We sell low-priced flying toys and want one that a child can use indoors without a remote control. Please design a small caged drone that is flown with the hands alone.

1. It is tossed into the air and levels itself. It climbs away from a hand beneath it and backs away from a hand in front, behind, left or right, each felt at about 0.3 m. Turning it over stops the motors.
2. At most 125 mm across, 60 mm high and 45 g.
3. About 6 minutes of flight per charge, on a nominal 3.7 V supply.
4. It charges within an hour through a USB Micro-B cable, 5 V and at most 500 mA. No motor may start with the cable in. The port must take a 35 N push from the plug.
5. A hand that catches it from above presses on its top with 20 N. It will also be dropped: it should survive 0.85 m, any way up.
6. A child's finger, 10 mm thick, should not reach a turning blade from any side. If a blade is held all the same, its motor must be off within a second, so that nothing overheats.
7. It must look like a red mirror on the shelf.
8. Use is indoors and dry. It needs no water protection.
9. We expect to sell 300,000 a year. This is a cheap product, so unit cost matters more than anything except safety. Assembly should need only hand tools and simple fixtures, and service staff must be able to replace propellers and the battery.

**Design reasoning**

**1. What the craft has to lift**

The limit is 45 g, but I aim for 32 g, because every gram costs flight time. With walls thick enough to fill in the mould, the estimated masses are: dome 5.9, frame 9.8, hub cover 2.6, motors 6.8, propellers 0.55, cell 7.5, board 1.9, and small parts 2 g. That is 37.0 g, and I use this figure for flight. The other load cases are 20 N on the crown, 35 N up into the charging port, a fall, and a held blade.

**2. Four fixed rotors instead of one large pair**

A coaxial pair 115 mm across would fit the limit. It has nearly three times the disc area of four 34 mm propellers, so it would need about 0.6 of their ideal power. But it must tilt its lift to back away from a hand, which means moving blade pitch or a shifting weight. Four fixed rotors climb, tilt and yaw by speed alone. I accept the higher power.

The motors stand on a 46 mm square. The blade tips reach 49.5 mm from the centre, and the diagonal strut heads begin at 50.8 mm. That leaves 1.2 mm, so at this motor spacing a larger propeller would need a larger cage.

**3. Lift, torque and current**

- The cage is estimated to take 15 % of the lift. Each propeller must then give 37.0 / 4 / 0.85 = 10.9 gf in free air, estimated at 35,300 rpm and 0.39 mN m.
- A 6 x 15 mm coreless motor wound for 22,000 rpm/V gives 0.43 mN m/A. It needs about 0.97 A with its own friction, and is rated at 0.4 mN m. Direct drive suits it; a reducer would add bearings and mass. The motor's two sintered bushes carry the propeller. The hover is only 2.5 % below the rated torque, on an estimate, so it is not shown that the motor stays cool enough. Torque and winding temperature must be measured at the final mass, and a stronger motor chosen if they are too high.
- Estimated total lift is 58 gf on a full cell, 49 gf at 3.7 V and 45 gf at 3.5 V. A 45 g craft would have nothing left late in the flight, which is why I stay well below the limit.
- The cell must supply 2.95 A in the hover, less than the four motor currents together because the drives are pulsed, and 5.9 A at most. A 300 mAh pouch rated at 25C gives 7.5 A, but its protection circuit cuts out at 7 A.

**4. A cage that opens at its widest ring**

The cage is 110 mm across and 54 mm high, with its seam at 30 mm. Both halves are widest there, so their shells leave the mould in a straight pull; only the frame's side holes need slides. A seam lower down would leave the dome narrower at its mouth than above it, and trap its core.

The dome is a lattice of five rings and eight ribs, with a wall of 1.15 mm that grows to 2.65 mm at the apex. It is moulded in a blend of polycarbonate and ABS, which is tougher in a fall than ABS alone, suits the same slim screw posts and adds only 5.4 x (1.15 / 1.05 - 1) = 0.5 g. Between rings its windows are at most 7.8 mm wide seen from above, or 8.8 mm along the slope, so a 10 mm finger stays out. Four 1.4 mm screws from below hold it. Four tongues in notches of the rim locate it and take sideways knocks off the screws.

The lower cage is sparser: two rings, six struts and two sensor spokes. This lets the air out and saves mass, but it lets a finger in.

**5. One frame carries everything**

Rim, struts, housing, arms, motor pods and feet are one ABS moulding, so the motors need no separate mounts.

- Each pod grips its 6 mm can between three crush ribs that leave 5.8 mm, over about 10 mm of the seat's 11.5 mm depth. The ribs take up tolerance without a reamed bore. A ledge stops the can below, and the hub cover's cap closes it in above with 0.1 mm of play.
- Windows in the pod's round end let air reach the motor's end cap.
- The ABS is black, so that infrared does not leak through the walls under the coating.

**6. Cell above, board below**

The 29.4 mm board lies low in the housing, so the charging socket, switch, receiver and downward emitter sit on its underside and face the floor directly. With the cell underneath, they would need a second board or more leads.

The cell lies between six ribs above the board. A foam pad presses it up against the cover and holds its plug down.

Two board screws stand 3.9 mm either side of the charging socket's centre and share the plug's push. Below the pilot's lead-in each has 2.65 mm of full thread: 17.5 N / (π x 1.4 x 2.65) = 1.5 MPa in the plastic.

**7. Five lamps, one receiver**

A receiver for each direction would add four parts and their wiring. Instead, five infrared emitters are pulsed in turn, and one 38 kHz receiver under the housing listens, so timing tells the direction.

- The front and rear emitters sit on the rim in black shields.
- The left, right and downward ones are on the board, in moulded hoods that the board closes.
- A silicone sleeve, squeezed between board and floor, covers the receiver inside the housing.

**8. Stopping a held blade**

On a full 4.2 V cell a locked motor draws up to 4.2 / (0.93 + 0.12) = 4.0 A. The controller sees this at a shunt and must switch the motor off within a second. Each motor also has an electronic fuse that works without the controller: after 0.2 s above 2 A it opens, and it stays open until the craft is switched off. A free motor draws at most 1.5 A. Late in the flight the other three can take 3.6 A through the shared 0.12 ohm, and a winding at 80 °C has about 1.15 ohm, so one that is held at full throttle still starts at (3.5 - 3.6 x 0.12) / (1.15 + 0.12) = 2.4 A. A resettable fuse would make the board cheaper, but as the winding heats, its current falls to an estimated 2 A, where a fuse that trips at 3 A may not open. At part throttle a held motor can draw less than a free one at full throttle, so there a watchdog resets a controller that hangs, within half a second, and the firmware then leaves the motors off.

The slide switch is rated at 0.3 A, so it cuts only the controller's supply. Pull-downs then hold all motor drives off.

**9. Processes at 300,000 a year**

- Frame, dome, hub cover, propellers and light shields are injection moulded. Most walls have draft and are 1 mm thick or more.
- The frame needs four slides, for two shield seats and two side-emitter windows. All pull along the two main axes.
- Frame, dome and cover get evaporated aluminium under clear red lacquer. The film adds less mass than plating.
- The board is four-layer FR4, 0.8 mm thick. The pad is die-cut foam.
- Motors, cell, emitters, receiver, switch, sockets, plugs and screws are bought.

**10. Leads**

Motor leads turn in the pod's end, rise in a 1.3 mm slit and run along a channel in the arm. Rim-emitter leads lie in grooved spokes. All end in keyed plugs pressed in from above, so there is no soldering in the frame. The cell has two AWG 24 leads and two 4 A pins per pole, 2.95 A each at the peak. No lead crosses a moving joint.

**11. Assembly**

1. Solder the board's parts and push the sleeve onto the receiver. Lower the board in and drive three screws.
2. Press in the motors, like hands on each diagonal.
3. Solder the leads to the rim emitters and shrink tubes over the joints. Glue the emitters into their shields and the shields into the rim, from inside.
4. Press in all plugs with the cell tipped up, then lower the padded cell between its ribs.
5. Fit the hub cover, either way round, and drive four screws from below.
6. Press on the propellers, matching their pips to those on the cover.
7. Fit the dome and drive four screws from below.

Four screws give access to the propellers. Changing the cell takes longer: the 3.8 mm propeller hubs do not pass the cover's 3 mm holes, so the propellers come off first.

**12. Check against the brief**

The model does not yet have two changes that I call for before release or sale: it still has the 300 mAh cell in its present housing and the sparse lower cage.

- Hand sensing at 0.3 m, self-levelling, stop when turned over: to be tested; they depend on firmware. I estimate a range of 0.2 to 0.4 m; if it falls short of 0.3 m, the craft needs brighter emitters.
- Size: met, 110 mm across and 54 mm high against 125 and 60 mm.
- Mass: met by estimate so far. The craft comes to 37.0 g, 5.0 g over my own goal, which leaves 8.0 g for the finger guard and a larger cell. Not all of that can be used, because lift falls to 45 gf late in the flight, and above 37.0 x 0.40 / 0.39 = 37.9 g these motors would hover beyond their rated torque.
- Supply: met, one 3.7 V cell.
- Flight time: missed with this cell. 0.3 Ah / 2.95 A = 6.1 minutes at 37.0 g, with no reserve. Hover power grows with mass to the power of 1.5, so the finger guard will take it below 6. Before release the craft needs a larger cell and a deeper housing to hold it, within the 6 mm of height still free.
- Charging: the 0.45 A current meets the limit of 0.5 A. The time is to be tested: 0.3 / 0.45 gives 40 minutes before the final taper. A larger cell takes longer, and must still be full within the hour.
- No start with the cable in: to be tested. The charger circuit holds the controller in reset.
- Plug push of 35 N: to be tested. The threads are lightly loaded, but the posts stand on a floor cut by openings. Should it crack, ribs must tie the posts to the housing's wall.
- 20 N on the crown: to be tested. I estimate 14 MPa, less than a third of the yield stress of the dome's blend.
- Drop from 0.85 m: to be tested, and doubtful on the top even with the tougher blend. The slender lattice is the price of lift; I would not promise the 110 N compression test of the toy standard EN 71-1 either. If the dome cracks in either test, its ribs must grow.
- Finger guard: met through the dome, with gaps of at most 8.8 mm for a 10 mm finger; missed from below and from the low sides. Before any drone is sold, the lower cage must get more rings and ribs, from hub to rim, until no gap lets a 10 mm finger through to a blade. They cost mass and airflow, so lift, flight time, cell size and the choice of motor must be worked out again.
- Held blade off within a second: to be tested in firmware at full and part throttle, with the electronic fuses alone at full throttle, and with the controller hung at part throttle.
- Red mirror look: the coating is specified for frame, dome and cover; the look is to be judged on coated samples.
- Indoor, dry use: met; nothing is sealed.
- Volume: not shown yet. The parts suit moulding, but cavities and cycle times for 300,000 a year must be worked out.
- Hand assembly: met by screws, press fits and push-in plugs, with a soldering iron, hot air and glue for the rim emitters.
- Service: met, with the slow cell change above.
- Unit cost: not costed. Moulds, coating, bought parts and assembly time must be priced before release.

design.py (build123d, millimetres) builds the pieces and their assembly, and ends with product, the parts list, where each made piece names the folder of its shop programs. Its other words: bodies: what moves as one, the first standing still; joins: how the copies of a body hold; joints: a tree, each at 0 in the pose drawn; holds_by: the pair that keeps a setting, or hand, or load; stops: copies that meet at the end of a range; cables: drawn only; order: each copy with the way it comes from, and how far; show: about six seconds of the product at work; yearly: how many are made in a year; spec: the ratings, loads, sizes and flows of such a product; drives: what moves each axis; balances: it walks, flies, swims or balances. Part 1 of 2:

FILE: design.py
"""Hand-sensing caged mini drone: four coreless rotors in a two-part saucer cage."""
import functools
import math

from build123d import *


# ---- Whole craft
CAGE_R = 55
HEIGHT = 54
RIM_Z = 30  # seam between dome and frame
DECK_Z = 19  # seam between frame and hub cover
WALL = 1
DRAFT = 1
MOTOR_XY = 23
MOTOR_R = MOTOR_XY * math.sqrt(2)
QUADRANTS = [(-1, -1), (1, -1), (1, 1), (-1, 1)]  # front left, front right, rear right, rear left
BLADE_ANGLES = [-20, 20, -40, 40]

# ---- Dome (z from the rim seam)
DOME_RISE = HEIGHT - RIM_Z
DOME_SPHERE_R = 88
DOME_WALL = 1.15
CROWN_PAD, BAND_PAD = 1.5, 0.1  # the wall is so much thicker at the apex, where a fall strikes it, and in the band
BAND_LEAN = 5
SHOULDER_R = 2.2
RING_RADII = [10.4, 18.6, 26.1, 35.6, 45.2]
RING_W = 1.8
LATTICE_R = 52.7
RIB_W = 2.2
CROSS_RIB_W = 2.7
WINDOW_CORNER_R = 0.7
APEX_CORNER_R = 4
WINDOW_DRAFT = 2
RIB_EDGE_R = 0.35
SLOT_COUNT = 8
SLOT_W, SLOT_H, SLOT_CORNER_R, SLOT_DRAFT = 21.4, 3.3, 1, 5
POST_D, POST_R = 2.8, 53.2
TONGUE_X, TONGUE_W = 3.7, 1.1  # two ribs inside the band, front and rear, that run on past the seam
TONGUE_Y, TONGUE_T, TONGUE_L, TONGUE_PLAY = 53.6, 0.9, 1.1, 0.1  # their ends, in notches of the rim
LEAD_IN = 0.3

# ---- Frame: lower cage
RIM_STEP = 2
RIM_STEP_R = 53.8
RIM_INNER_R = 52.6
RIM_LIP = 1.2
BOWL_R = 45.4  # where the struts rise from the deck
KNEE_Z = 23
STRUT_OUTER_R = 54.6
BOWL_KNEE_R, STRUT_BELLY_R = 3.5, 10
STRUT_W = 2.4
STRUT_EDGE_R = 0.45
OUTER_RING_R, OUTER_RING_Z = 44.8, 17.1
INNER_RING_R, INNER_RING_Z = 36.2, 14.9
LOWER_RING_W, LOWER_RING_DRAFT = 1.2, 0.7
SIDE_STRUT = [(54.4, 22.6, 5), (44.8, 17.4, STRUT_BELLY_R)]  # knee and belly of the outer face: r, z, radius
CROSS_STRUT = [(54.4, 22.6, 7), (43.2, 15.3, STRUT_BELLY_R)]
STRUT_FOOT_Z = 15.1
HEAD_D, HEAD_PROUD, HEAD_DRAFT = 5.1, 0.25, 0.6
WELL_D, WELL_TOP_Z = 3.1, 26.8  # open to the outside between two full cheeks

# ---- Frame: sensor holders and their spokes
SENSOR_Z = 22.7
HOLDER_W = 7.2
HOLDER_CHIN_Z, HOLDER_NECK_Z, HOLDER_CHIN_R = 20.6, 19.4, 3
SPOKE_W, SPOKE_Z, SPOKE_EDGE_R, SPOKE_NOSE_R = 3.4, 16.9, 0.9, 3
GROOVE_W = 1.5
GROOVE_Z, GROOVE_END_R = 17.9, 34

# ---- Frame: hub, arms and pods
HUB_R = 16.4
HOUSING_R, HOUSING_Z, HOUSING_DRAFT, HOUSING_EDGE_R = 16.2, 5, 1.5, 1.4
ARM_W, ARM_Z, ARM_ROOT_R = 3.6, 15.8, 3
ARM_GROOVE_W = 1.6
POD_D, POD_Z = 8.3, 4
POD_DRAFT = 0.55
FOOT_D, FOOT_EDGE_R, FOOT_ROOT_R = 2.4, 0.4, 0.5
POD_WINDOW_IN, POD_WINDOW_ANGLE = 2.2, 32
POD_HOLLOW_R, POD_HOLLOW_Z, POD_HOLLOW_CORNER_R = 2.6, 5.2, 1.7
SLIT_W = 1.3  # for the motor's leads
MOTOR_GRIP, CRUSH_RIB_R, SEAT_PLAY = 0.2, 0.45, 0.06  # on the diameter: tight over three crush ribs, free between them
CRUSH_RAMP = 20  # their lead-in
COVER_SCREW_XY, COVER_BOSS_D = (21.3, 17.5), 3.4
SPOT_FACE_D, SPOT_FACE_Z = 3, 16.3  # the underside of the screw lugs

# ---- Frame: inside and underside of the housing
HOUSING_WALL = 1.15
RIB_T, HOOD_WALL = 1, 1.2
FLOOR_Z = HOUSING_Z + HOUSING_WALL
SWITCH_XY, USB_XY = (0, -8.5), (5.2, 0)
DISH_DEPTH = 0.6  # the bevel round the switch, for a fingertip
USB_SCREW_Y, BOARD_POST_D = 3.9, 3.2
BOARD_SCREWS = [(USB_XY[0], -USB_SCREW_Y), (USB_XY[0], USB_SCREW_Y), (-10.4, 5.7)]  # one on each side of the USB socket takes the plug's push
LEDGE_ANGLES, LEDGE_R = [63, 117, 245, 295], 13.6
KEY_R, KEY_RISE = 13.8, 1.7
CORNER_RIB_R, END_RIB_Y, RAMP_L, RAMP_ANGLE = 13, 4.75, 1.4, 30  # the ribs that locate the cell, and their lead-in
SIDE_EMITTER_XY, FLOOR_EMITTER_XY = (12.3, 1.6), (0, 12)  # the left emitter lies half a turn from the right one
SIDE_HOOD, FLOOR_HOOD = (11.2, 3.8), (10.7, 4.4)  # inside: how far out a hood starts, and its width
WINDOW_D, WINDOW_FLARE = 2.4, 0.7
VENT_L, VENT_W, VENT_XY, VENT_PITCH, VENT_COUNT = 8, 1.2, (-3.6, 4.4), 2.8, 3
PLAY = 0.2

# ---- Hub cover (z from the deck)
COVER_H, COVER_DRAFT, COVER_EDGE_R = 5, 3, 0.7
COVER_DOME_R, COVER_DOME_RISE = 11.7, 2
COVER_BROW_R, COVER_BROW_BLEND = 17.5, 10  # where the arms begin to fall
COVER_ARM_END_H = 2.2  # where the arm's slope ends, inside the cap
CAP_D, CAP_TOP, CAP_HOLE_D, CAP_EDGE_R = 8.5, 1.25, 3, 0.8
CAP_PLAY, CAP_END_PLAY = 0.3, 0.1  # round the motor's can and over it
COVER_BOSS_H = 4.5
LUG_W, LUG_R, LUG_H = 6, 18.6, 1.8
PIP_R, PIP_H, PIP_PITCH = 0.7, 0.2, 1.3  # one pip marks an anticlockwise blade and its place, two a clockwise one
COVER_PIP_XY, BLADE_PIP_ROW = (19.9, 18), 2

# ---- Propeller (z from the underside of its hub)
PROP_Z = 24.3
PROP_HUB_D, PROP_HUB_H, PROP_HUB_EDGE_R = 3.8, 3.8, 1.2
PROP_GRIP = 0.06  # on the diameter: tight over three flats of a ground core pin, and as free between them
BLADE_LAND, BLADE_T = 0.4, 0.8  # at the edges and in the middle: as thin as the mould fills
BLADE_CAMBER = 0.06  # of the blade's width
# radius, width seen from above, blade angle, height of the chord's middle
BLADE_ROWS = [(1, 2.4, 40, 1.45), (3, 3.3, 35, 1.5), (6.5, 5.2, 25, 1.65), (10, 6.2, 19, 1.75), (13, 6.1, 15, 1.8), (15.8, 5.3, 12, 1.85), (16.9, 4, 11, 1.9)]

# ---- Light shield (z along the beam, 0 at its shoulder)
SHIELD_Y = 52.3
SHIELD_D, SHIELD_L = 6, 5.8
NOSE_D, NOSE_L, NOSE_FLAT = 5.2, 2.2, 1.7
APERTURE_D = 2.4
EMITTER_SEAT = 3.6  # from the shoulder to the lamp's flange
GLUE_GAP = 0.2

# ---- Control board and cell pad
BOARD_R, BOARD_T, BOARD_Z = 14.7, 0.8, 9.4
BOARD_TOP = BOARD_Z + BOARD_T
NOTCH_W = 1.5
PIN_HOLE_D = 0.7
SOCKET_ROW_Y, SOCKET_PITCH, CELL_SOCKET_X = 8.8, 5.4, -5.6
PAD_W, PAD_T, PAD_CORNER_R = 17, 1.5, 2

# ---- Bought parts
MOTOR_D, MOTOR_L, MOTOR_Z = 6, 15, 7.5  # 0615 coreless motor
SHAFT_D, SHAFT_L = 0.8, 4.5
END_CAP_L, CAN_WALL, CAN_FACE = 2, 0.25, 0.6
MAGNET_D, CUP_WALL, AIR_GAP, COMMUTATOR_D = 4.5, 0.3, 0.1, 1.4
# A 101722 pouch at its largest, 22.5 x 17.5 x 10, with 2 more for the protection board that is taped to its end
CELL_L, CELL_W, CELL_T, CELL_CORNER_R, CELL_EDGE_R = 24.5, 17.5, 10, 2, 1
CELL_LEAD_Z, CELL_LEAD_BOW = 9, 1.6  # its leads leave the tape at the top of that end, and bow out toward the housing's wall
CELL_Z = DECK_Z + COVER_H - WALL - CELL_T
LED_D, LED_L, LED_FLANGE_D, LED_FLANGE_T = 3, 5.2, 3.8, 1  # T-1 lamp
LEG_W, LEG_PITCH, LEG_L, CLIPPED_LEG_L = 0.5, 2.54, 4, 1.5
CHIP_L, CHIP_W, CHIP_H, LENS_D, LENS_L = 3.2, 1.6, 0.6, 1.5, 1.25  # 1206 emitter with a dome lens
SIDE_CHIP_L, SIDE_CHIP_W, SIDE_CHIP_H = 3, 1.6, 2  # side-looking emitter with the same lens
SIDE_WINDOW_Z = BOARD_Z - SIDE_CHIP_H / 2
SHRINK_D, SHRINK_L, SHRINK_GRIP = 1.2, 3.5, 0.04
RECEIVER_XY, RECEIVER_D, RECEIVER_Z = (11.4, -4.2), 4.2, 2.7
RECEIVER_PIN_D, RECEIVER_PITCH = 0.45, 1.27
SLEEVE_WALL, SLEEVE_L, SLEEVE_GRIP = 0.5, 3.8, 0.04  # round the receiver, longer than its room
SWITCH_L, SWITCH_W, SWITCH_H, KNOB_W, KNOB_H, SWITCH_TRAVEL = 9, 3.6, 3.5, 1.5, 2, 2
USB_MOUTH_W, USB_MOUTH_H, USB_MOUTH_DEPTH, USB_SHELL, USB_L = 6.9, 1.85, 3.6, 0.3, 5  # USB Micro-B receptacle
USB_TONGUE_W, USB_TONGUE_T, USB_CHAMFER = 5, 0.6, 0.7
# Plugs that press in from above: poles, pitch, from the last pole to the socket's end, its wall there, length, height
ACH = (2, 1.2, 1.5, 0.6, 4.3, 1.4)  # JST ACH
DF65 = (5, 1.7, 2.25, 1, 5.2, 1.8)  # Hirose DF65
SOCKET_BACK, SOCKET_FLOOR, PLUG_KEY, PLUG_GRIP = 1, 0.15, 0.5, 0.02
SCREW_D, SCREW_HEAD_D, SCREW_HEAD_H, SCREW_TIP_L = 1.4, 2.7, 1.15, 0.4  # blunt, for plastics
BOARD_SCREW_L, CASE_SCREW_L = 4, 6  # each with two diameters of thread in the plastic
PILOT_D, PILOT_SPARE = 1.1, 0.5
SCREW_HOLE_D, HOLE_PLAY = 1.6, 0.3  # the holes in board and rim, and the play in the lugs
WIRE_D, CELL_WIRE_D = 0.5, 1.1  # AWG 30 and AWG 24

BASE = (Align.CENTER, Align.CENTER, Align.MIN)
FAR = 2 * CAGE_R


def tan(degrees):
    return math.tan(math.radians(degrees))


def mirrored(xy):
    """The place xy in each quadrant."""
    return [(sx * xy[0], sy * xy[1]) for sx, sy in QUADRANTS]


def outline(corners):
    """A face through corners (u, v), or (u, v, radius) where the corner is rounded."""
    with BuildSketch() as face:
        with BuildLine():
            Polyline(*[c[:2] for c in corners], close=True)
        make_face()
        for u, v, radius in (c for c in corners if len(c) == 3):
            fillet(face.vertices().sort_by_distance((u, v, 0))[0], radius)
    return face.sketch


def turned(corners):
    """The solid of revolution about z of a section (r, z)."""
    with BuildPart() as part:
        revolve(Plane.XZ * outline(corners), Axis.Z)
    return part.part


def tapered(plan, start, end, angle, neutral=None):
    """The plan drawn from z = start to end, its walls leaning in by the angle; it has its true size at neutral (or start)."""
    way = (0, 0, math.copysign(1, end - start))
    with BuildPart() as part:
        extrude(Pos(Z=start) * plan, abs(end - start), dir=way)
        walls = part.faces().filter_by(lambda face: abs(face.normal_at().Z) < 0.5)
        draft(walls, Plane((0, 0, start if neutral is None else neutral), z_dir=way), angle)
    return part.part


def bar(section, start, end):
    """A section (across, z) drawn along x from start to end."""
    with BuildPart() as part:
        extrude(Plane.YZ.offset(start) * section, end - start, dir=(1, 0, 0))
    return part.part


def symmetric(half):
    """The face whose right half has these corners."""
    return outline(half + [(-c[0], *c[1:]) for c in reversed(half)])


def channel(width, floor, top):
    """The section of a drafted channel that has its width at the floor."""
    return symmetric([(width / 2, floor), (width / 2 + abs(top - floor) * tan(DRAFT), top)])


def disc(diameter):
    with BuildSketch() as face:
        Circle(diameter / 2)
    return face.sketch


def oblong(length, width, radius):
    with BuildSketch() as face:
        RectangleRounded(length, width, radius)
    return face.sketch


def outward_slot(width):
    """A plan that is round about a dome screw on +x, and runs out through the rim."""
    with BuildSketch() as face:
        SlotCenterPoint((CAGE_R, 0), (POST_R, 0), width)
    return face.sketch


def pips(hand):
    """How far from the middle of their row the pips of that hand stand."""
    return [0] if hand > 0 else [-PIP_PITCH / 2, PIP_PITCH / 2]


def pilot(diameter, mouth, floor):
    """A cored hole for a tapping screw, with a lead-in at its mouth."""
    r, lead_in = diameter / 2, math.copysign(LEAD_IN / 2, floor - mouth)
    return turned([(0, mouth), (r + LEAD_IN / 2, mouth), (r, mouth + lead_in), (r, floor), (0, floor)])


# ---------------------------------------------------------------- Dome

@functools.cache
def dome_body(inset=0):
    """The saucer: a spherical cap on a leaning band. Its inside is smaller by the inset, and flat under the crown."""
    foot, top = (CAGE_R - inset - BAND_PAD, DOME_RISE - inset - CROWN_PAD) if inset else (CAGE_R, HEIGHT)
    with BuildPart() as part:
        with BuildSketch(Plane.XZ.rotated((0, 0, 45))):
            with Locations((0, DOME_RISE - DOME_SPHERE_R)):
                Circle(DOME_SPHERE_R - inset)
            add(outline([(0, 0), (foot, 0), (foot - top * tan(BAND_LEAN), top), (0, top)]), mode=Mode.INTERSECT)
            fillet(vertices().sort_by(Axis.X)[-2], SHOULDER_R - inset)
        revolve(axis=Axis.Z)
    return part.part


def dome_height(radius):
    return DOME_RISE - DOME_SPHERE_R + math.sqrt(DOME_SPHERE_R**2 - radius**2)


def dome_windows():
    """The eleven windows of the quarter between two diagonal ribs."""
    windows = []
    inner = [0] + [r + RING_W / 2 for r in RING_RADII]
    outer = [r - RING_W / 2 for r in RING_RADII] + [LATTICE_R]
    for r0, r1 in zip(inner, outer):
        with BuildSketch() as plan:
            Circle(r1)
            with Locations((CROSS_RIB_W / math.sqrt(2), 0)):
                Rectangle(FAR, FAR, rotation=-45, align=Align.MIN, mode=Mode.INTERSECT)
            if r0:
                Circle(r0, mode=Mode.SUBTRACT)
                Rectangle(2 * FAR, RIB_W, mode=Mode.SUBTRACT)
                fillet(plan.vertices(), WINDOW_CORNER_R)
            else:
                fillet(plan.vertices().sort_by(Axis.X)[1:], WINDOW_CORNER_R)
                fillet(plan.vertices().sort_by(Axis.X)[0], APEX_CORNER_R)
        middle = dome_height((r0 + r1) / 2) - DOME_WALL / 2
        for face in plan.faces():
            windows.append(tapered(face, dome_height(r0) + WALL, dome_height(r1) - 2 * DOME_WALL - CROWN_PAD / 2, WINDOW_DRAFT, middle))
    return windows


def rim_slots():
    """The eight notches in the band, midway between the ribs."""
    section = symmetric([(SLOT_W / 2 + (SLOT_H + WALL) * tan(SLOT_DRAFT) / 2, -WALL), (SLOT_W / 2 - SLOT_H * tan(SLOT_DRAFT) / 2, SLOT_H, SLOT_CORNER_R)])
    notch = bar(section, BOWL_R, CAGE_R + WALL)
    return [Rot(Z=(k + 0.5) * 360 / SLOT_COUNT) * notch for k in range(SLOT_COUNT)]


@functools.cache
def dome_skin():
    """The solid saucer with its windows sunk into it, their edges rounded."""
    with BuildPart() as part:
        add(dome_body())
        with PolarLocations(0, 4):
            add(dome_windows(), mode=Mode.SUBTRACT)
        crown = part.faces().filter_by(GeomType.SPHERE)[0]
        fillet([edge for wire in crown.inner_wires() for edge in wire.edges()], RIB_EDGE_R)
    return part.part


def dome_posts():
    """A post under each diagonal rib: it stands on a strut's head."""
    with BuildPart() as post:
        add(tapered(outward_slot(POST_D), dome_height(BOWL_R), 0, HEAD_DRAFT, 0))
        add(dome_body(DOME_WALL / 2), mode=Mode.INTERSECT)
    return [place * post.part for place in PolarLocations(0, 4, 45)]


def dome_pilots():
    """A pilot for a screw in each post, round to its floor where the band leans into the post."""
    hole = pilot(PILOT_D, 0, WELL_TOP_Z + CASE_SCREW_L + PILOT_SPARE - RIM_Z)
    return [place * hole for place in PolarLocations(POST_R, 4, 45)]


def dome_tongues():
    """Four ribs inside the band. Their ends sink into the rim: they locate the dome, and take knocks off its screws."""
    with BuildPart() as pair:
        with GridLocations(2 * TONGUE_X, 0, 2, 1):
            add(tapered(Pos(0, TONGUE_Y) * oblong(TONGUE_W, 2 * TONGUE_T, LEAD_IN), dome_height(BOWL_R), 0, HEAD_DRAFT, 0))
        add(dome_body(DOME_WALL / 2), mode=Mode.INTERSECT)
        with GridLocations(2 * TONGUE_X, 0, 2, 1):
            add(tapered(Pos(0, TONGUE_Y - TONGUE_T / 2) * oblong(TONGUE_W, TONGUE_T, LEAD_IN), 0, -TONGUE_L, SLOT_DRAFT))
    return [place * rib for place in PolarLocations(0, 2) for rib in pair.solids()]


def make_dome():
    with BuildPart() as dome:
        add(dome_skin())
        add(dome_body(DOME_WALL), mode=Mode.SUBTRACT)
        add(rim_slots(), mode=Mode.SUBTRACT)
        add(dome_posts())
        add(dome_tongues())
        add(dome_pilots(), mode=Mode.SUBTRACT)
    return dome.part


# ---------------------------------------------------------------- Frame

def bowl_line():
    """The inner face of the struts and the rim, from the deck up to the seam."""
    return [(BOWL_R, DECK_Z), (RIM_INNER_R - 0.1, KNEE_Z, BOWL_KNEE_R), (RIM_INNER_R, RIM_Z - RIM_LIP), (CAGE_R - RIM_LIP, RIM_Z)]


def round_underside(part):
    """The edges between a strut's flanks and its curved outer face."""
    flanks = part.faces().filter_by(GeomType.PLANE).filter_by(lambda face: abs(face.normal_at().Y) > 0.9)
    outer = part.faces().filter_by(GeomType.PLANE, reverse=True).filter_by(lambda face: face.normal_at().Z < 0 and face.normal_at().X > 0)
    return [edge for edge in flanks.edges() if edge in outer.edges()]


def strut(curve):
    """A curved strut along +x, from the inner ring to the rim."""
    foot = INNER_RING_R - LOWER_RING_W / 2
    with BuildPart() as part:
        add(Rot(Z=180) * turned([(foot, DECK_Z), *bowl_line()[:-1], (STRUT_OUTER_R, RIM_Z - RIM_LIP), *curve, (foot, STRUT_FOOT_Z)]))
        add(bar(channel(STRUT_W - 2 * (DECK_Z - HOUSING_Z) * tan(DRAFT), HOUSING_Z, RIM_Z), HUB_R, FAR), mode=Mode.INTERSECT)
        fillet(round_underside(part), STRUT_EDGE_R)
    return part.part


def strut_head():
    """The head of a diagonal strut, along +x: drafted downward outside the bowl, and upward inside it."""
    outside = [(STRUT_OUTER_R + HEAD_PROUD, RIM_Z - RIM_LIP / 2), *[(r + HEAD_PROUD, z - HEAD_PROUD, radius) for r, z, radius in CROSS_STRUT], (INNER_RING_R, STRUT_FOOT_Z)]
    with BuildPart() as part:
        add(tapered(outward_slot(HEAD_D - PLAY), DECK_Z, RIM_Z, HEAD_DRAFT, KNEE_Z))
        add(Rot(Z=180) * turned([(INNER_RING_R, RIM_Z), (CAGE_R - RIM_LIP, RIM_Z), *outside]), mode=Mode.INTERSECT)
        add(tapered(outward_slot(HEAD_D), RIM_Z - RIM_LIP, DECK_Z, HEAD_DRAFT, KNEE_Z) & Rot(Z=180) * turned([(INNER_RING_R, DECK_Z), *bowl_line(), *outside]))
    return part.part


def screw_wells():
    """The wells in the strut heads that sink the dome's screws, open from below, each with a lead-in to its hole."""
    with BuildPart() as well:
        add(tapered(outward_slot(WELL_D), DECK_Z - WALL, WELL_TOP_Z, HEAD_DRAFT, WELL_TOP_Z))
        with Locations((POST_R, 0, WELL_TOP_Z)):
            Cone((SCREW_HOLE_D + PLAY) / 2, (SCREW_HOLE_D - PLAY) / 2, 2 * LEAD_IN, align=BASE)
    return [place * well.part for place in PolarLocations(0, 4, 45)]


def lower_ring(radius, bottom):
    lean, edge = (DECK_Z - bottom) * tan(LOWER_RING_DRAFT), LOWER_RING_W / 3
    inner = radius - LOWER_RING_W
    return turned([(inner, DECK_Z), (radius, DECK_Z), (radius - lean, bottom, edge), (inner + lean, bottom, edge)])


def holder_section():
    """A sensor holder and the spoke under it, seen along the beam."""
    top = RIM_Z - RIM_LIP
    return symmetric([(HOLDER_W / 2 + (top - HOLDER_CHIN_Z) * tan(DRAFT), top), (HOLDER_W / 2, HOLDER_CHIN_Z, HOLDER_CHIN_R), (SPOKE_W / 2, HOLDER_NECK_Z),
                      (SPOKE_W / 2 - (HOLDER_NECK_Z - SPOKE_Z) * tan(DRAFT), SPOKE_Z, SPOKE_EDGE_R)])


def nose_section(gap=0):
    """The light shield's nose: round, with a flat on top that keys it."""
    with BuildSketch() as face:
        Circle((NOSE_D + gap) / 2)
        with Locations((0, NOSE_FLAT + gap / 2)):
            Rectangle(2 * NOSE_D, NOSE_D, align=(Align.CENTER, Align.MIN), mode=Mode.SUBTRACT)
    return face.sketch


def hub_plan(radius, arm_width, root_radius):
    """The round hub with four diagonal arms that end on the motor axes."""
    with BuildSketch() as plan:
        Circle(radius)
        for angle in (45, -45):
            Rectangle(2 * MOTOR_R, arm_width, rotation=angle)
        fillet(plan.vertices().filter_by(lambda v: math.hypot(v.X, v.Y) < radius + WALL), root_radius)
    return plan.sketch


def screw_lug_plan(sx, sy):
    """The lug for a cover screw, in the corner between an arm and its pod."""
    with BuildSketch() as plan:
        add(outline([(sx * x, sy * y) for x, y in (COVER_SCREW_XY, (MOTOR_XY, MOTOR_XY), (COVER_SCREW_XY[1] + WALL, COVER_SCREW_XY[1] + WALL))]))
        offset(amount=COVER_BOSS_D / 2)
    return plan.sketch


def pod():
    """A motor pod with its foot peg, and two windows in its round end."""
    end_r = POD_D / 2 - (DECK_Z - POD_Z) * tan(POD_DRAFT)
    with BuildPart() as part:
        with BuildSketch(Plane.XZ) as section:
            add(outline([(0, POD_Z), (end_r, POD_Z, end_r - 0.1), (POD_D / 2, DECK_Z), (0, DECK_Z)]))
            add(outline([(0, 0), (FOOT_D / 2, 0, FOOT_EDGE_R), (FOOT_D / 2 + POD_Z * tan(DRAFT), POD_Z + WALL / 2), (0, POD_Z + WALL / 2)]))
            fillet(section.vertices().sort_by_distance((FOOT_D / 2, POD_Z, 0))[0], FOOT_ROOT_R)
        revolve(axis=Axis.Z)
        spread = tan(POD_WINDOW_ANGLE)
        window = outline([(POD_WINDOW_IN, -POD_WINDOW_IN * spread), (POD_D, -POD_D * spread), (POD_D, POD_D * spread), (POD_WINDOW_IN, POD_WINDOW_IN * spread)])
        with PolarLocations(0, 2, -45, 180):
            add(tapered(window, 0, MOTOR_Z, 3, MOTOR_Z), mode=Mode.SUBTRACT)
    return part.part


def motor_seat():
    """The drafted room for a motor: three crush ribs grip its can, and a ledge stops it."""
    seat_r = (MOTOR_D + SEAT_PLAY) / 2
    mouth_r = seat_r + (DECK_Z - MOTOR_Z) * tan(POD_DRAFT)
    with BuildPart() as rib:
        with Locations((0, 0, POD_HOLLOW_Z)):
            Cylinder(CRUSH_RIB_R, DECK_Z - POD_HOLLOW_Z, align=BASE)
        split(bisect_by=Plane((-CRUSH_RIB_R, 0, DECK_Z - 1.5 * WALL), z_dir=(-1, 0, tan(CRUSH_RAMP))), keep=Keep.BOTTOM)
    with BuildPart() as room:
        add(turned([(0, DECK_Z), (mouth_r + LEAD_IN, DECK_Z), (mouth_r, DECK_Z - LEAD_IN), (seat_r, MOTOR_Z), (POD_HOLLOW_R, MOTOR_Z),
                    (POD_HOLLOW_R - 0.1, POD_HOLLOW_Z, POD_HOLLOW_CORNER_R), (0, POD_HOLLOW_Z)]))
        with PolarLocations((MOTOR_D - MOTOR_GRIP) / 2 + CRUSH_RIB_R, 3):
            add(rib.part, mode=Mode.SUBTRACT)
    return room.part


def housing(floor, top, inset=0):
    radius = lambda z: HOUSING_R - inset + (z - ARM_Z) * tan(HOUSING_DRAFT)
    return turned([(0, top), (radius(top), top), (radius(floor), floor, HOUSING_EDGE_R - inset), (0, floor)])


def switch_window(grow=0):
    return oblong(SWITCH_L + 2 * LEAD_IN + grow, SWITCH_W + 2 * LEAD_IN + grow, (WALL + grow) / 2)


@functools.cache
def frame_skin():
    """The frame as the lower mould half forms it, before anything is hollowed."""
    step_z, under_z = RIM_Z - RIM_STEP, RIM_Z - 2 * RIM_STEP
    with BuildPart() as part:
        # Stepped rim and the two lower rings
        add(turned([*bowl_line()[2:], (CAGE_R, RIM_Z), (CAGE_R - 0.1, step_z, LEAD_IN), (RIM_STEP_R, step_z), (RIM_STEP_R - 0.05, under_z, LEAD_IN),
                    (RIM_INNER_R - 0.1 * (RIM_Z - RIM_LIP - under_z) / (RIM_Z - RIM_LIP - KNEE_Z), under_z)]))
        add(lower_ring(OUTER_RING_R, OUTER_RING_Z))
        add(lower_ring(INNER_RING_R, INNER_RING_Z))
        # Two side struts and four diagonal ones
        with PolarLocations(0, 2):
            add(strut(SIDE_STRUT))
        with PolarLocations(0, 4, 45):
            add(strut(CROSS_STRUT))
            add(strut_head())
        add(screw_wells(), mode=Mode.SUBTRACT)
        # Sensor holders front and rear, each on a spoke that runs to the hub
        holder_shell = turned([(HOUSING_R - WALL / 2, DECK_Z), (RIM_INNER_R - 0.2, DECK_Z), (RIM_INNER_R - 0.1, RIM_Z - RIM_LIP), (STRUT_OUTER_R, RIM_Z - RIM_LIP),
                               (STRUT_OUTER_R - 0.2, SPOKE_Z - LEAD_IN, SPOKE_NOSE_R), (HOUSING_R - WALL / 2, SPOKE_Z - LEAD_IN)])
        with PolarLocations(0, 2, 90):
            add(bar(holder_section(), 0, FAR) & holder_shell)
        # Hub, arms, housing and pods
        add(tapered(hub_plan(HUB_R, ARM_W, ARM_ROOT_R), DECK_Z, ARM_Z, DRAFT))
        add([tapered(screw_lug_plan(*q), DECK_Z, SPOT_FACE_Z, DRAFT) for q in QUADRANTS])
        add(housing(HOUSING_Z, ARM_Z))
        with PolarLocations(MOTOR_R, 4, 45):
            add(pod())
        with Locations(*[(x, y, ARM_Z) for x, y in mirrored(COVER_SCREW_XY)]):
            Cylinder(SPOT_FACE_D / 2, SPOT_FACE_Z - ARM_Z, align=BASE, mode=Mode.SUBTRACT)
        # A dish round the switch; a flare that keeps the floor emitter's window out of the receiver's sight
        with Locations(SWITCH_XY):
            add(tapered(switch_window(2 * DISH_DEPTH), HOUSING_Z, HOUSING_Z + DISH_DEPTH + PLAY / 2, 45), mode=Mode.SUBTRACT)
        with Locations((*FLOOR_EMITTER_XY, HOUSING_Z)):
            Cone(WINDOW_D / 2 + WINDOW_FLARE, (WINDOW_D - PLAY) / 2, WINDOW_FLARE + PLAY / 2, align=BASE, mode=Mode.SUBTRACT)
    return part.part


def side_holes():
    """What the four slides form: the seats of the light shields, and the windows of the side emitters."""
    seat = bar(Pos(0, SENSOR_Z) * nose_section(GLUE_GAP), SHIELD_Y - WALL / 2, CAGE_R + WALL)
    window = bar(Pos(SIDE_EMITTER_XY[1], SIDE_WINDOW_Z) * disc(WINDOW_D), BOARD_R - WALL / 2, HUB_R + WALL)
    return [window, Rot(Z=90) * seat, Rot(Z=180) * window, Rot(Z=270) * seat]


def usb_section(grow=0):
    with BuildSketch() as face:
        w, h = USB_MOUTH_W / 2, USB_MOUTH_H / 2
        add(symmetric([(w, -h), (w, h - USB_CHAMFER), (w - USB_CHAMFER, h)]))
        if grow:
            offset(amount=grow)
    return face.sketch


def wall_rib(start, top, ramp=False):
    """A rib along +x, from start out into the housing's wall; a ramp at its top leads the cell in."""
    with BuildPart() as rib:
        add(tapered(Pos((start + HUB_R) / 2, 0) * oblong(HUB_R - start, RIB_T, LEAD_IN), FLOOR_Z, top, DRAFT / 2, top))
        if ramp:
            split(bisect_by=Plane((start, 0, top - RAMP_L), z_dir=(-1, 0, tan(RAMP_ANGLE))), keep=Keep.BOTTOM)
    return rib.part


def cell_ribs():
    """(place, start) of the six ribs that locate the cell: under the arms at its sides, and one at each end."""
    return [*[(Rot(Z=45 + 90 * k), CORNER_RIB_R) for k in range(4)], *[(Rot(Z=turn) * Pos(Y=END_RIB_Y), CELL_L / 2 + PLAY) for turn in (0, 180)]]


def hood(start, width):
    """A wall round an emitter on +x, from the floor up to the board, which is its lid; the housing's wall shuts its outer end."""
    outside, inside = (Pos(X=HUB_R) * oblong(2 * (HUB_R - start + wall), width + 2 * wall, LEAD_IN + wall) for wall in (HOOD_WALL, 0))
    return tapered(outside, FLOOR_Z, BOARD_Z, DRAFT / 2, BOARD_Z) - tapered(inside, BOARD_Z, FLOOR_Z, DRAFT / 2)


def housing_furniture():
    """What stands on the housing's floor and runs into its wall."""
    with BuildPart() as part:
        # Three hoods keep the emitters' light out of the bay
        with PolarLocations(0, 2):
            add(Pos(Y=SIDE_EMITTER_XY[1]) * hood(*SIDE_HOOD))
        add(Rot(Z=90) * hood(*FLOOR_HOOD))
        # Four ledges and a key for the board, and the cell's ribs, which end level with the channels of the arms
        add([Rot(Z=angle) * wall_rib(LEDGE_R, BOARD_Z) for angle in LEDGE_ANGLES])
        add(Rot(Z=270) * wall_rib(KEY_R, BOARD_Z + KEY_RISE))
        add([place * wall_rib(start, ARM_Z + WALL, ramp=True) for place, start in cell_ribs()])
        add(housing(FLOOR_Z - WALL / 2, DECK_Z, HOUSING_WALL / 2), mode=Mode.INTERSECT)
        # Three posts for the board's screws
        with Locations(*BOARD_SCREWS):
            add(tapered(disc(BOARD_POST_D), FLOOR_Z, BOARD_Z, DRAFT, BOARD_Z))
    return part.solids()


@functools.cache
def make_frame():
    """Black ABS under its mirror coat, so that no wall passes infrared."""
    notch = Pos(0, TONGUE_Y + TONGUE_PLAY - WALL) * oblong(TONGUE_W + 2 * TONGUE_PLAY, 2 * WALL, LEAD_IN)
    with BuildPart() as frame:
        add(frame_skin())
        add(housing(FLOOR_Z, DECK_Z + WALL, HOUSING_WALL), mode=Mode.SUBTRACT)
        # Motor seats, each with a slit and a channel for the leads
        with PolarLocations(MOTOR_R, 4, 45):
            add(motor_seat(), mode=Mode.SUBTRACT)
            add(bar(channel(SLIT_W, POD_HOLLOW_Z + PLAY, DECK_Z), -POD_D / 2 - LEAD_IN, 0), mode=Mode.SUBTRACT)
            add(bar(channel(ARM_GROOVE_W, ARM_Z + WALL, DECK_Z), BOARD_R - MOTOR_R, 0), mode=Mode.SUBTRACT)
        # Grooves for the sensor leads
        with PolarLocations(0, 2, 90):
            add(bar(channel(GROOVE_W, GROOVE_Z, DECK_Z), BOARD_R, GROOVE_END_R), mode=Mode.SUBTRACT)
        add(side_holes(), mode=Mode.SUBTRACT)
        # Notches for the dome's tongues, and holes for the dome and cover screws
        with PolarLocations(0, 2), GridLocations(2 * TONGUE_X, 0, 2, 1):
            add(tapered(notch, RIM_Z, RIM_Z - TONGUE_L - TONGUE_PLAY / 2, DRAFT), mode=Mode.SUBTRACT)
        with PolarLocations(POST_R, 4, 45):
            add(tapered(disc(SCREW_HOLE_D), RIM_Z, WELL_TOP_Z, DRAFT / 2, WELL_TOP_Z), mode=Mode.SUBTRACT)
        with Locations(*[(x, y, ARM_Z) for x, y in mirrored(COVER_SCREW_XY)]):
            Cylinder((SCREW_D + HOLE_PLAY) / 2, DECK_Z - ARM_Z, align=BASE, mode=Mode.SUBTRACT)
        add(housing_furniture())
        with Locations(*BOARD_SCREWS):
            add(pilot(PILOT_D, BOARD_Z, BOARD_TOP - BOARD_SCREW_L - PILOT_SPARE), mode=Mode.SUBTRACT)
        # Openings in the floor: receiver, floor emitter, switch, USB socket, and vents that also pass the lights
        with BuildSketch(Plane.XY.offset(HOUSING_Z)):
            with Locations(RECEIVER_XY):
                Circle((RECEIVER_D + HOLE_PLAY) / 2)
            with Locations(FLOOR_EMITTER_XY):
                Circle(WINDOW_D / 2)
            with Locations(SWITCH_XY):
                add(switch_window())
            with Locations(USB_XY):
                add(usb_section(USB_SHELL + 2 * PLAY))
            with Locations(VENT_XY), GridLocations(0, VENT_PITCH, 1, VENT_COUNT):
                SlotOverall(VENT_L, VENT_W)
        extrude(amount=HOUSING_WALL, mode=Mode.SUBTRACT)
    return frame.part


# ---------------------------------------------------------------- Hub cover

def cover_roof(inset=0):
    """The cover's top: a shallow dome in a flat ring, falling away along the arms."""
    ring, edge = COVER_H - inset, COVER_DOME_R - inset
    with BuildPart() as part:
        with BuildSketch(Plane.XZ) as section:
            with BuildLine():
                crown = TangentArc((0, ring + COVER_DOME_RISE), (edge, ring), tangent=(1, 0))
                Polyline(crown @ 1, (COVER_BROW_R, ring), (MOTOR_R + WALL, COVER_ARM_END_H - inset), (MOTOR_R + WALL, 0), (0, 0), crown @ 0)
            make_face()
            fillet(section.vertices().sort_by_distance((COVER_BROW_R, ring, 0))[0], COVER_BROW_BLEND - inset)
        revolve(axis=Axis.Z)
    return part.part


@functools.cache
def cover_skin():
    cap_h = MOTOR_Z + MOTOR_L + CAP_TOP - DECK_Z
    with BuildPart() as part:
        add(tapered(hub_plan(HUB_R, ARM_W, ARM_ROOT_R), 0, COVER_H + COVER_DOME_RISE + WALL, COVER_DRAFT))
        add(cover_roof(), mode=Mode.INTERSECT)
        flanks = part.faces().filter_by(lambda face: abs(face.normal_at().Z) < 0.5 and math.hypot(face.center().X, face.center().Y) < MOTOR_R - WALL)
        fillet(flanks.edges().filter_by(lambda edge: edge.bounding_box().min.Z > WALL), COVER_EDGE_R)
        with PolarLocations(MOTOR_R, 4, 45):
            add(turned([(0, 0), (CAP_D / 2, 0), (CAP_D / 2 - cap_h * tan(DRAFT), cap_h, CAP_EDGE_R), (0, cap_h)]))
        add([tapered(screw_lug_plan(*q), 0, COVER_BOSS_H, DRAFT) for q in QUADRANTS])
        # Lugs that shut the sensor leads into their grooves
        add(tapered(oblong(LUG_W, 2 * LUG_R, WALL), 0, LUG_H, COVER_DRAFT))
        # Beside each cap, the pips of the propeller that belongs there
        with Locations(*[(sx * (COVER_PIP_XY[0] + at), sy * COVER_PIP_XY[1], COVER_BOSS_H + PIP_H - PIP_R) for sx, sy in QUADRANTS for at in pips(sx * sy)]):
            Sphere(PIP_R, arc_size1=0)
    return part.part


@functools.cache
def make_hub_cover():
    """It fits either way round, and nothing of it reaches down among the cell and the leads."""
    seat_r, seat_h = (MOTOR_D + CAP_PLAY) / 2, MOTOR_Z + MOTOR_L + CAP_END_PLAY - DECK_Z
    with BuildPart() as cover:
        add(cover_skin())
        add(tapered(hub_plan(HUB_R - WALL, ARM_W - 2 * WALL, ARM_ROOT_R + WALL), 0, COVER_H + COVER_DOME_RISE, COVER_DRAFT) & cover_roof(WALL), mode=Mode.SUBTRACT)
        with PolarLocations(MOTOR_R, 4, 45):
            add(turned([(0, 0), (seat_r + LEAD_IN, 0), (seat_r + seat_h * tan(DRAFT), LEAD_IN), (seat_r, seat_h), (CAP_HOLE_D / 2, seat_h), (CAP_HOLE_D / 2, COVER_H), (0, COVER_H)]), mode=Mode.SUBTRACT)
        with Locations(*mirrored(COVER_SCREW_XY)):
            add(pilot(PILOT_D, 0, SPOT_FACE_Z + CASE_SCREW_L + PILOT_SPARE - DECK_Z), mode=Mode.SUBTRACT)
    return cover.part


# ---------------------------------------------------------------- Propellers

def camber_line(row, hand, edge=0, middle=0):
    """Trailing end, middle and leading end (y, z) of a blade's section, raised by edge and middle; hand 1 lifts when it turns anticlockwise."""
    _, width, angle, height = row
    ends = [(way * hand * width / 2, height + way * width / 2 * tan(angle) + edge) for way in (-1, 1)]
    return [ends[0], (0, height + BLADE_CAMBER * width + middle / math.cos(math.radians(angle))), ends[1]]


def propeller(hand):
    with BuildPart() as blade:
        for row in BLADE_ROWS:
            face, back = (camber_line(row, hand, side * BLADE_LAND / 2, side * BLADE_T / 2) for side in (-1, 1))
            with BuildSketch(Plane.YZ.offset(row[0])):
                with BuildLine():
                    ThreePointArc(*face)
                    Line(face[2], back[2])
                    ThreePointArc(*reversed(back))
                    Line(back[0], face[0])
                make_face()
        loft()
        row = BLADE_ROWS[BLADE_PIP_ROW]
        crest = camber_line(row, hand, middle=BLADE_T / 2 + PIP_H - PIP_R)[1]
        with Locations(*[(row[0] + at, *crest) for at in pips(hand)]):
            Sphere(PIP_R, rotation=(hand * row[2], 0, 0), arc_size1=15)
    bore_r, bore_h = (SHAFT_D + PROP_GRIP) / 2, MOTOR_Z + MOTOR_L + SHAFT_L - PROP_Z
    with BuildPart() as part:
        add(turned([(0, 0), (PROP_HUB_D / 2, 0), (PROP_HUB_D / 2, PROP_HUB_H, PROP_HUB_EDGE_R), (0, PROP_HUB_H)]))
        with PolarLocations(0, 2):
            add(blade.part)
        with BuildSketch():
            Circle(bore_r)
            RegularPolygon((SHAFT_D - PROP_GRIP) / 2, 3, major_radius=False, mode=Mode.INTERSECT)
        extrude(amount=bore_h, mode=Mode.SUBTRACT)
        Cone(bore_r + LEAD_IN, 0, bore_r + LEAD_IN, align=BASE, mode=Mode.SUBTRACT)
    return part.part


def make_propeller_ccw():
    return propeller(1)


def make_propeller_cw():
    return propeller(-1)


# ---------------------------------------------------------------- Small made pieces

def make_light_shield():
    """A black tube that narrows a rim emitter's beam."""
    bore_r, flange_r = (LED_D + GLUE_GAP) / 2, (LED_FLANGE_D + GLUE_GAP) / 2
    with BuildPart() as shield:
        add(tapered(disc(SHIELD_D), 0, -SHIELD_L, DRAFT / 2))
        extrude(nose_section(), NOSE_L)
        chamfer(shield.edges().group_by(Axis.Z)[-1], LEAD_IN / 2)
        add(turned([(0, NOSE_L), (APERTURE_D / 2, NOSE_L), (APERTURE_D / 2, 0), (bore_r, 0), (bore_r + 0.03, -EMITTER_SEAT), (flange_r, -EMITTER_SEAT),
                    (flange_r + 0.03, -SHIELD_L), (0, -SHIELD_L)]), mode=Mode.SUBTRACT)
    return shield.part


def board_notches():
    """(place, root) of the notches that pass the housing's key and the cell's ribs."""
    return [(place, start - 2 * PLAY) for place, start in [(Rot(Z=270), KEY_R), *cell_ribs()]]


def board_outline():
    with BuildSketch() as face:
        Circle(BOARD_R)
        for place, root in board_notches():
            with Locations(place * Pos(X=HUB_R)):
                RectangleRounded(2 * (HUB_R - root), NOTCH_W, WALL / 2, mode=Mode.SUBTRACT)
    return face.sketch


def make_control_board():
    with BuildPart() as board:
        with BuildSketch():
            add(board_outline())
            with Locations(*BOARD_SCREWS):
                Circle(SCREW_HOLE_D / 2, mode=Mode.SUBTRACT)
            with Locations(RECEIVER_XY), GridLocations(0, RECEIVER_PITCH, 1, 3):
                Circle(PIN_HOLE_D / 2, mode=Mode.SUBTRACT)
        extrude(amount=BOARD_T)
    return board.part


def make_cell_pad():
    """Foam, squeezed by a third over the cell's plug: it holds the plugs down and the cell up against the cover, and gives if the cell swells."""
    with BuildPart() as pad:
        extrude(oblong(PAD_W, PAD_W, PAD_CORNER_R), PAD_T)
    return pad.part


# ---------------------------------------------------------------- Bought parts

def make_motor_stator():
    """Can, brush cap, and the magnet on the tube that holds the two sintered bushes."""
    r, inner, bush = MOTOR_D / 2, MOTOR_D / 2 - CAN_WALL, SHAFT_D / 2 + 0.02
    face, foot = MOTOR_L - CAN_FACE, 2 * END_CAP_L
    with BuildPart() as stator:
        add(turned([(0, 0), (r - AIR_GAP, 0), (r, AIR_GAP), (r, MOTOR_L, LEAD_IN), (bush, MOTOR_L), (bush, foot), (MAGNET_D / 2, foot), (MAGNET_D / 2, face - CAN_FACE),
                    (SHAFT_D, face - CAN_FACE), (SHAFT_D, face), (inner, face), (inner, END_CAP_L), (COMMUTATOR_D, END_CAP_L), (COMMUTATOR_D, CAN_FACE), (0, CAN_FACE)]))
        with Locations((0, 0, foot + END_CAP_L)):
            Cylinder(bush + AIR_GAP, MOTOR_L - foot - 2 * END_CAP_L, align=BASE, mode=Mode.SUBTRACT)
    return stator.part


def make_motor_rotor():
    """Shaft, commutator, end disc and the self-supporting winding."""
    inner = MAGNET_D / 2 + AIR_GAP
    low, high, lip = END_CAP_L + WALL, 2 * END_CAP_L - AIR_GAP, MOTOR_L - 2 * CAN_FACE
    with BuildPart() as rotor:
        add(turned([(0, CAN_FACE + AIR_GAP), (COMMUTATOR_D / 2, CAN_FACE + AIR_GAP), (COMMUTATOR_D / 2, low), (inner + CUP_WALL, low), (inner + CUP_WALL, lip), (inner, lip),
                    (inner, high), (SHAFT_D / 2, high), (SHAFT_D / 2, MOTOR_L + SHAFT_L), (0, MOTOR_L + SHAFT_L)]))
    return rotor.part


def make_cell():
    with BuildPart() as cell:
        extrude(oblong(CELL_L, CELL_W, CELL_CORNER_R), CELL_T)
        fillet(cell.edges().filter_by(Plane.XY), CELL_EDGE_R)
    return cell.part


def make_rim_emitter():
    with BuildPart() as lamp:
        Cylinder(LED_FLANGE_D / 2, LED_FLANGE_T, align=BASE)
        Cylinder(LED_D / 2, LED_L - LED_D / 2, align=BASE)
        with Locations((0, 0, LED_L - LED_D / 2)):
            Sphere(LED_D / 2)
        with Locations((0, 0, -LEG_L)), GridLocations(LEG_PITCH, 0, 2, 1):
            Box(LEG_W, LEG_W, LEG_L, align=BASE)
    return lamp.part


def lens():
    return turned([(0, 0), (LENS_D / 2, 0), (LENS_D / 2, LENS_L, LENS_D / 2 - 0.05), (0, LENS_L)])


def make_floor_emitter():
    with BuildPart() as chip:
        Box(CHIP_L, CHIP_W, CHIP_H, align=BASE)
        with Locations((0, 0, CHIP_H)):
            add(lens())
    return chip.part


def make_side_emitter():
    """It looks toward -x."""
    with BuildPart() as chip:
        Box(SIDE_CHIP_W, SIDE_CHIP_L, SIDE_CHIP_H, align=BASE)
        with Locations((-SIDE_CHIP_W / 2, 0, SIDE_CHIP_H / 2)):
            add(lens(), rotation=(0, -90, 0))
    return chip.part


def make_heat_shrink():
    with BuildPart() as tube:
        with BuildSketch():
            Circle(SHRINK_D / 2)
            Rectangle(LEG_W - SHRINK_GRIP, LEG_W - SHRINK_GRIP, mode=Mode.SUBTRACT)
        extrude(amount=SHRINK_L)
    return tube.part


def make_receiver():
    reach = BOARD_Z - RECEIVER_Z - RECEIVER_D / 2
    with BuildPart() as receiver:
        Cylinder(RECEIVER_D / 2, reach, align=BASE)
        with Locations((0, 0, reach)):
            Sphere(RECEIVER_D / 2)
        with Locations((0, 0, -CLIPPED_LEG_L)), GridLocations(0, RECEIVER_PITCH, 1, 3):
            Cylinder(RECEIVER_PIN_D / 2, CLIPPED_LEG_L, align=BASE)
    return receiver.part


def make_receiver_sleeve():
    """Black tube, squeezed between board and floor: only the receiver's dome, outside the housing, sees light."""
    with BuildPart() as tube:
        with BuildSketch():
            Circle(RECEIVER_D / 2 + SLEEVE_WALL)
            Circle((RECEIVER_D - SLEEVE_GRIP) / 2, mode=Mode.SUBTRACT)
        extrude(amount=SLEEVE_L)
    return tube.part


def make_switch_case():
    with BuildPart() as case:
        Box(SWITCH_L, SWITCH_W, SWITCH_H, align=BASE)
        with Locations((0, 0, WALL)):
            Box(2 * KNOB_W + SWITCH_TRAVEL, SWITCH_W - WALL, SWITCH_H - WALL - LEAD_IN, align=BASE, mode=Mode.SUBTRACT)
            Box(KNOB_W + SWITCH_TRAVEL + PLAY, KNOB_W + PLAY, SWITCH_H, align=BASE, mode=Mode.SUBTRACT)
    return case.part


def make_switch_knob():
    with BuildPart() as knob:
        with Locations((0, 0, WALL + 0.05)):
            Box(2 * KNOB_W, SWITCH_W - WALL - 0.1, SWITCH_H - WALL - LEAD_IN - 0.1, align=BASE)
            Box(KNOB_W, KNOB_W, SWITCH_H + KNOB_H - WALL, align=BASE)
    return knob.part


def make_usb_socket():
    with BuildPart() as socket:
        extrude(usb_section(USB_SHELL), USB_L, dir=(0, 0, 1))
        with BuildSketch(Plane.XY.offset(USB_L)):
            add(usb_section())
            with Locations((0, -USB_TONGUE_T / 2)):
                Rectangle(USB_TONGUE_W, USB_TONGUE_T, mode=Mode.SUBTRACT)
        extrude(amount=USB_MOUTH_DEPTH, dir=(0, 0, -1), mode=Mode.SUBTRACT)
    return socket.part


def plug_plan(series, grip=0):
    """A plug from above: the leads leave toward -y, and two ears key it and take their pull."""
    poles, pitch, end, wall, length, _ = series
    half, mouth = (poles - 1) * pitch / 2 + end - wall + grip, -length / 2
    return symmetric([(half - LEAD_IN, mouth), (half - LEAD_IN, mouth + PLUG_KEY), (half, mouth + PLUG_KEY), (half, length / 2 - SOCKET_BACK)])


def wire_socket(series):
    poles, pitch, end, _, length, height = series
    with BuildPart() as part:
        Box((poles - 1) * pitch + 2 * end, length, height, align=BASE)
        extrude(Pos(Z=SOCKET_FLOOR) * plug_plan(series), height, dir=(0, 0, 1), mode=Mode.SUBTRACT)
    return part.part


def wire_plug(series):
    with BuildPart() as part:
        extrude(Pos(Z=SOCKET_FLOOR) * plug_plan(series, PLUG_GRIP), series[-1] - SOCKET_FLOOR, dir=(0, 0, 1))
    return part.part


def make_lead_socket():
    return wire_socket(ACH)


def make_lead_plug():
    return wire_plug(ACH)


def make_cell_socket():
    return wire_socket(DF65)


def make_cell_plug():
    return wire_plug(DF65)

def tapping_screw(length):
    r, head_r = SCREW_D / 2, SCREW_HEAD_D / 2
    with BuildPart() as screw:
        add(turned([(0, SCREW_HEAD_H), (head_r, SCREW_HEAD_H, SCREW_HEAD_H / 2), (head_r, 0), (r, 0), (r, SCREW_TIP_L - length), (SCREW_D / 3, -length), (0, -length)]))
        with Locations((0, 0, SCREW_HEAD_H)), PolarLocations(0, 2, 0, 180):
            Box(SCREW_D, LEAD_IN, SCREW_HEAD_H, mode=Mode.SUBTRACT)
    return screw.part


def make_board_screw():
    return tapping_screw(BOARD_SCREW_L)


def make_cover_screw():
    return tapping_screw(CASE_SCREW_L)


def make_dome_screw():
    return tapping_screw(CASE_SCREW_L)


# ---------------------------------------------------------------- Places and leads

MOTOR_PLACES = mirrored((MOTOR_XY, MOTOR_XY))
# (x, y, turn) of the sockets of the four motors and of the front and rear emitter; unturned, the leads leave toward -y
LEAD_SOCKETS = [(sx * SOCKET_PITCH, sy * SOCKET_ROW_Y, 180 * (sy > 0)) for sx, sy in (*QUADRANTS, (0, -1), (0, 1))]
CELL_SOCKET = (CELL_SOCKET_X, 0, 270)
BEND = 3.1  # least bend radius of a lead, in diameters
RISER_Y = 12.7  # the leads rise here, beside the cell


def on_board(x, y, turn):
    return Pos(x, y, BOARD_TOP) * Rot(Z=turn)


def under_board(xy, turn=0):
    return Pos(*xy, BOARD_Z) * Rot(Y=180) * Rot(Z=turn)


def in_holder(turn):
    """The shoulder of a light shield, with z along its beam; unturned it looks toward -y."""
    return Rot(Z=turn) * Pos(0, -SHIELD_Y, SENSOR_Z) * Rot(X=90)


def plug_mouths(series, socket):
    """Where the leads leave the plug in that socket, from pole to pole."""
    poles, pitch, _, _, length, height = series
    return [(on_board(*socket) * Pos((k - (poles - 1) / 2) * pitch, -length / 2, (height + SOCKET_FLOOR) / 2)).position for k in range(poles)]


def lead(corners, diameter, colour):
    """A lead that runs straight between its corners and bends round each."""
    points = [Vector(c) for c in corners]
    ways = [(b - a).normalized() for a, b in zip(points, points[1:])]
    through = [(points[0], ways[0])]
    for corner, before, after in zip(points[1:], ways, ways[1:]):
        turn, radius = before.get_angle(after), BEND * diameter
        reach = radius * tan(turn / 2)
        through.append((corner - before * reach, before))
        if turn > 45:
            through.append((corner + (after - before).normalized() * (math.hypot(radius, reach) - radius), (before + after).normalized()))
        through.append((corner + after * reach, after))
    through.append((points[-1], ways[-1]))
    return {"d": diameter, "finish": f"{colour} plastic", "through": [["airframe", [round(v, 3) for v in at], [round(v, 4) for v in way]] for at, way in through]}


def motor_leads(quadrant, socket):
    """From the brush cap round the pod's end, up the slit, along the arm, over the cell's rib and down to the plug."""
    sx, sy = quadrant
    arm_z, turn_z, slit = (ARM_Z + WALL + DECK_Z) / 2, MOTOR_Z - 1.7, MOTOR_R - MOTOR_D / 2 - WALL / 2
    mouths = sorted(plug_mouths(ACH, socket), key=lambda at: abs(at.X))
    leads = []
    for side, mouth, colour in zip((-1, 1), mouths, ("black", "white") if sx == sy else ("red", "blue")):
        across = side * (WIRE_D / 2 + 0.03)
        arm = lambda r, z: (sx * (r + across) / math.sqrt(2), sy * (r - across) / math.sqrt(2), z)
        leads.append(lead([arm(MOTOR_R - LEAD_IN, MOTOR_Z), arm(MOTOR_R - LEAD_IN, turn_z), arm(slit, turn_z), arm(slit, arm_z), arm(LEDGE_R - across, arm_z),
                           (sx * (SOCKET_PITCH + side * LEAD_IN), sy * (RISER_Y - side * WIRE_D), arm_z), (mouth.X, sy * RISER_Y, mouth.Z), mouth], WIRE_D, colour))
    return leads


def emitter_leads(sy, socket):
    """From the lamp's legs down into the spoke's groove, under the cover's lug and down to the plug."""
    start, groove_z = SHIELD_Y - EMITTER_SEAT - LED_FLANGE_T - LEG_L, (GROOVE_Z + DECK_Z) / 2
    leads = []
    for mouth, colour in zip(plug_mouths(ACH, socket), ("black", "red")):
        leg, close = math.copysign(LEG_PITCH / 2, mouth.X), math.copysign(WIRE_D / 2 + 0.03, mouth.X)
        leads.append(lead([(leg, sy * start, SENSOR_Z), (leg, sy * (start - 2), SENSOR_Z), (close, sy * INNER_RING_R, DECK_Z + WALL), (close, sy * (GROOVE_END_R - 4), groove_z),
                           (close, sy * RISER_Y, groove_z), (mouth.X, sy * RISER_Y, mouth.Z), mouth], WIRE_D, colour))
    return leads


def cell_leads():
    """Two leads for each pole and one for the thermistor, from the protection board down the cell's end to the plug: the cell folds back on them, clear of the plug."""
    end, bow, top = -CELL_L / 2, -CELL_L / 2 - CELL_LEAD_BOW, CELL_Z + CELL_LEAD_Z
    return [lead([(end, mouth.Y, top), (bow, mouth.Y, top - CELL_LEAD_BOW), (bow, mouth.Y, mouth.Z), mouth], CELL_WIRE_D, colour)
            for mouth, colour in zip(plug_mouths(DF65, CELL_SOCKET), ("red", "red", "yellow", "black", "black"))]
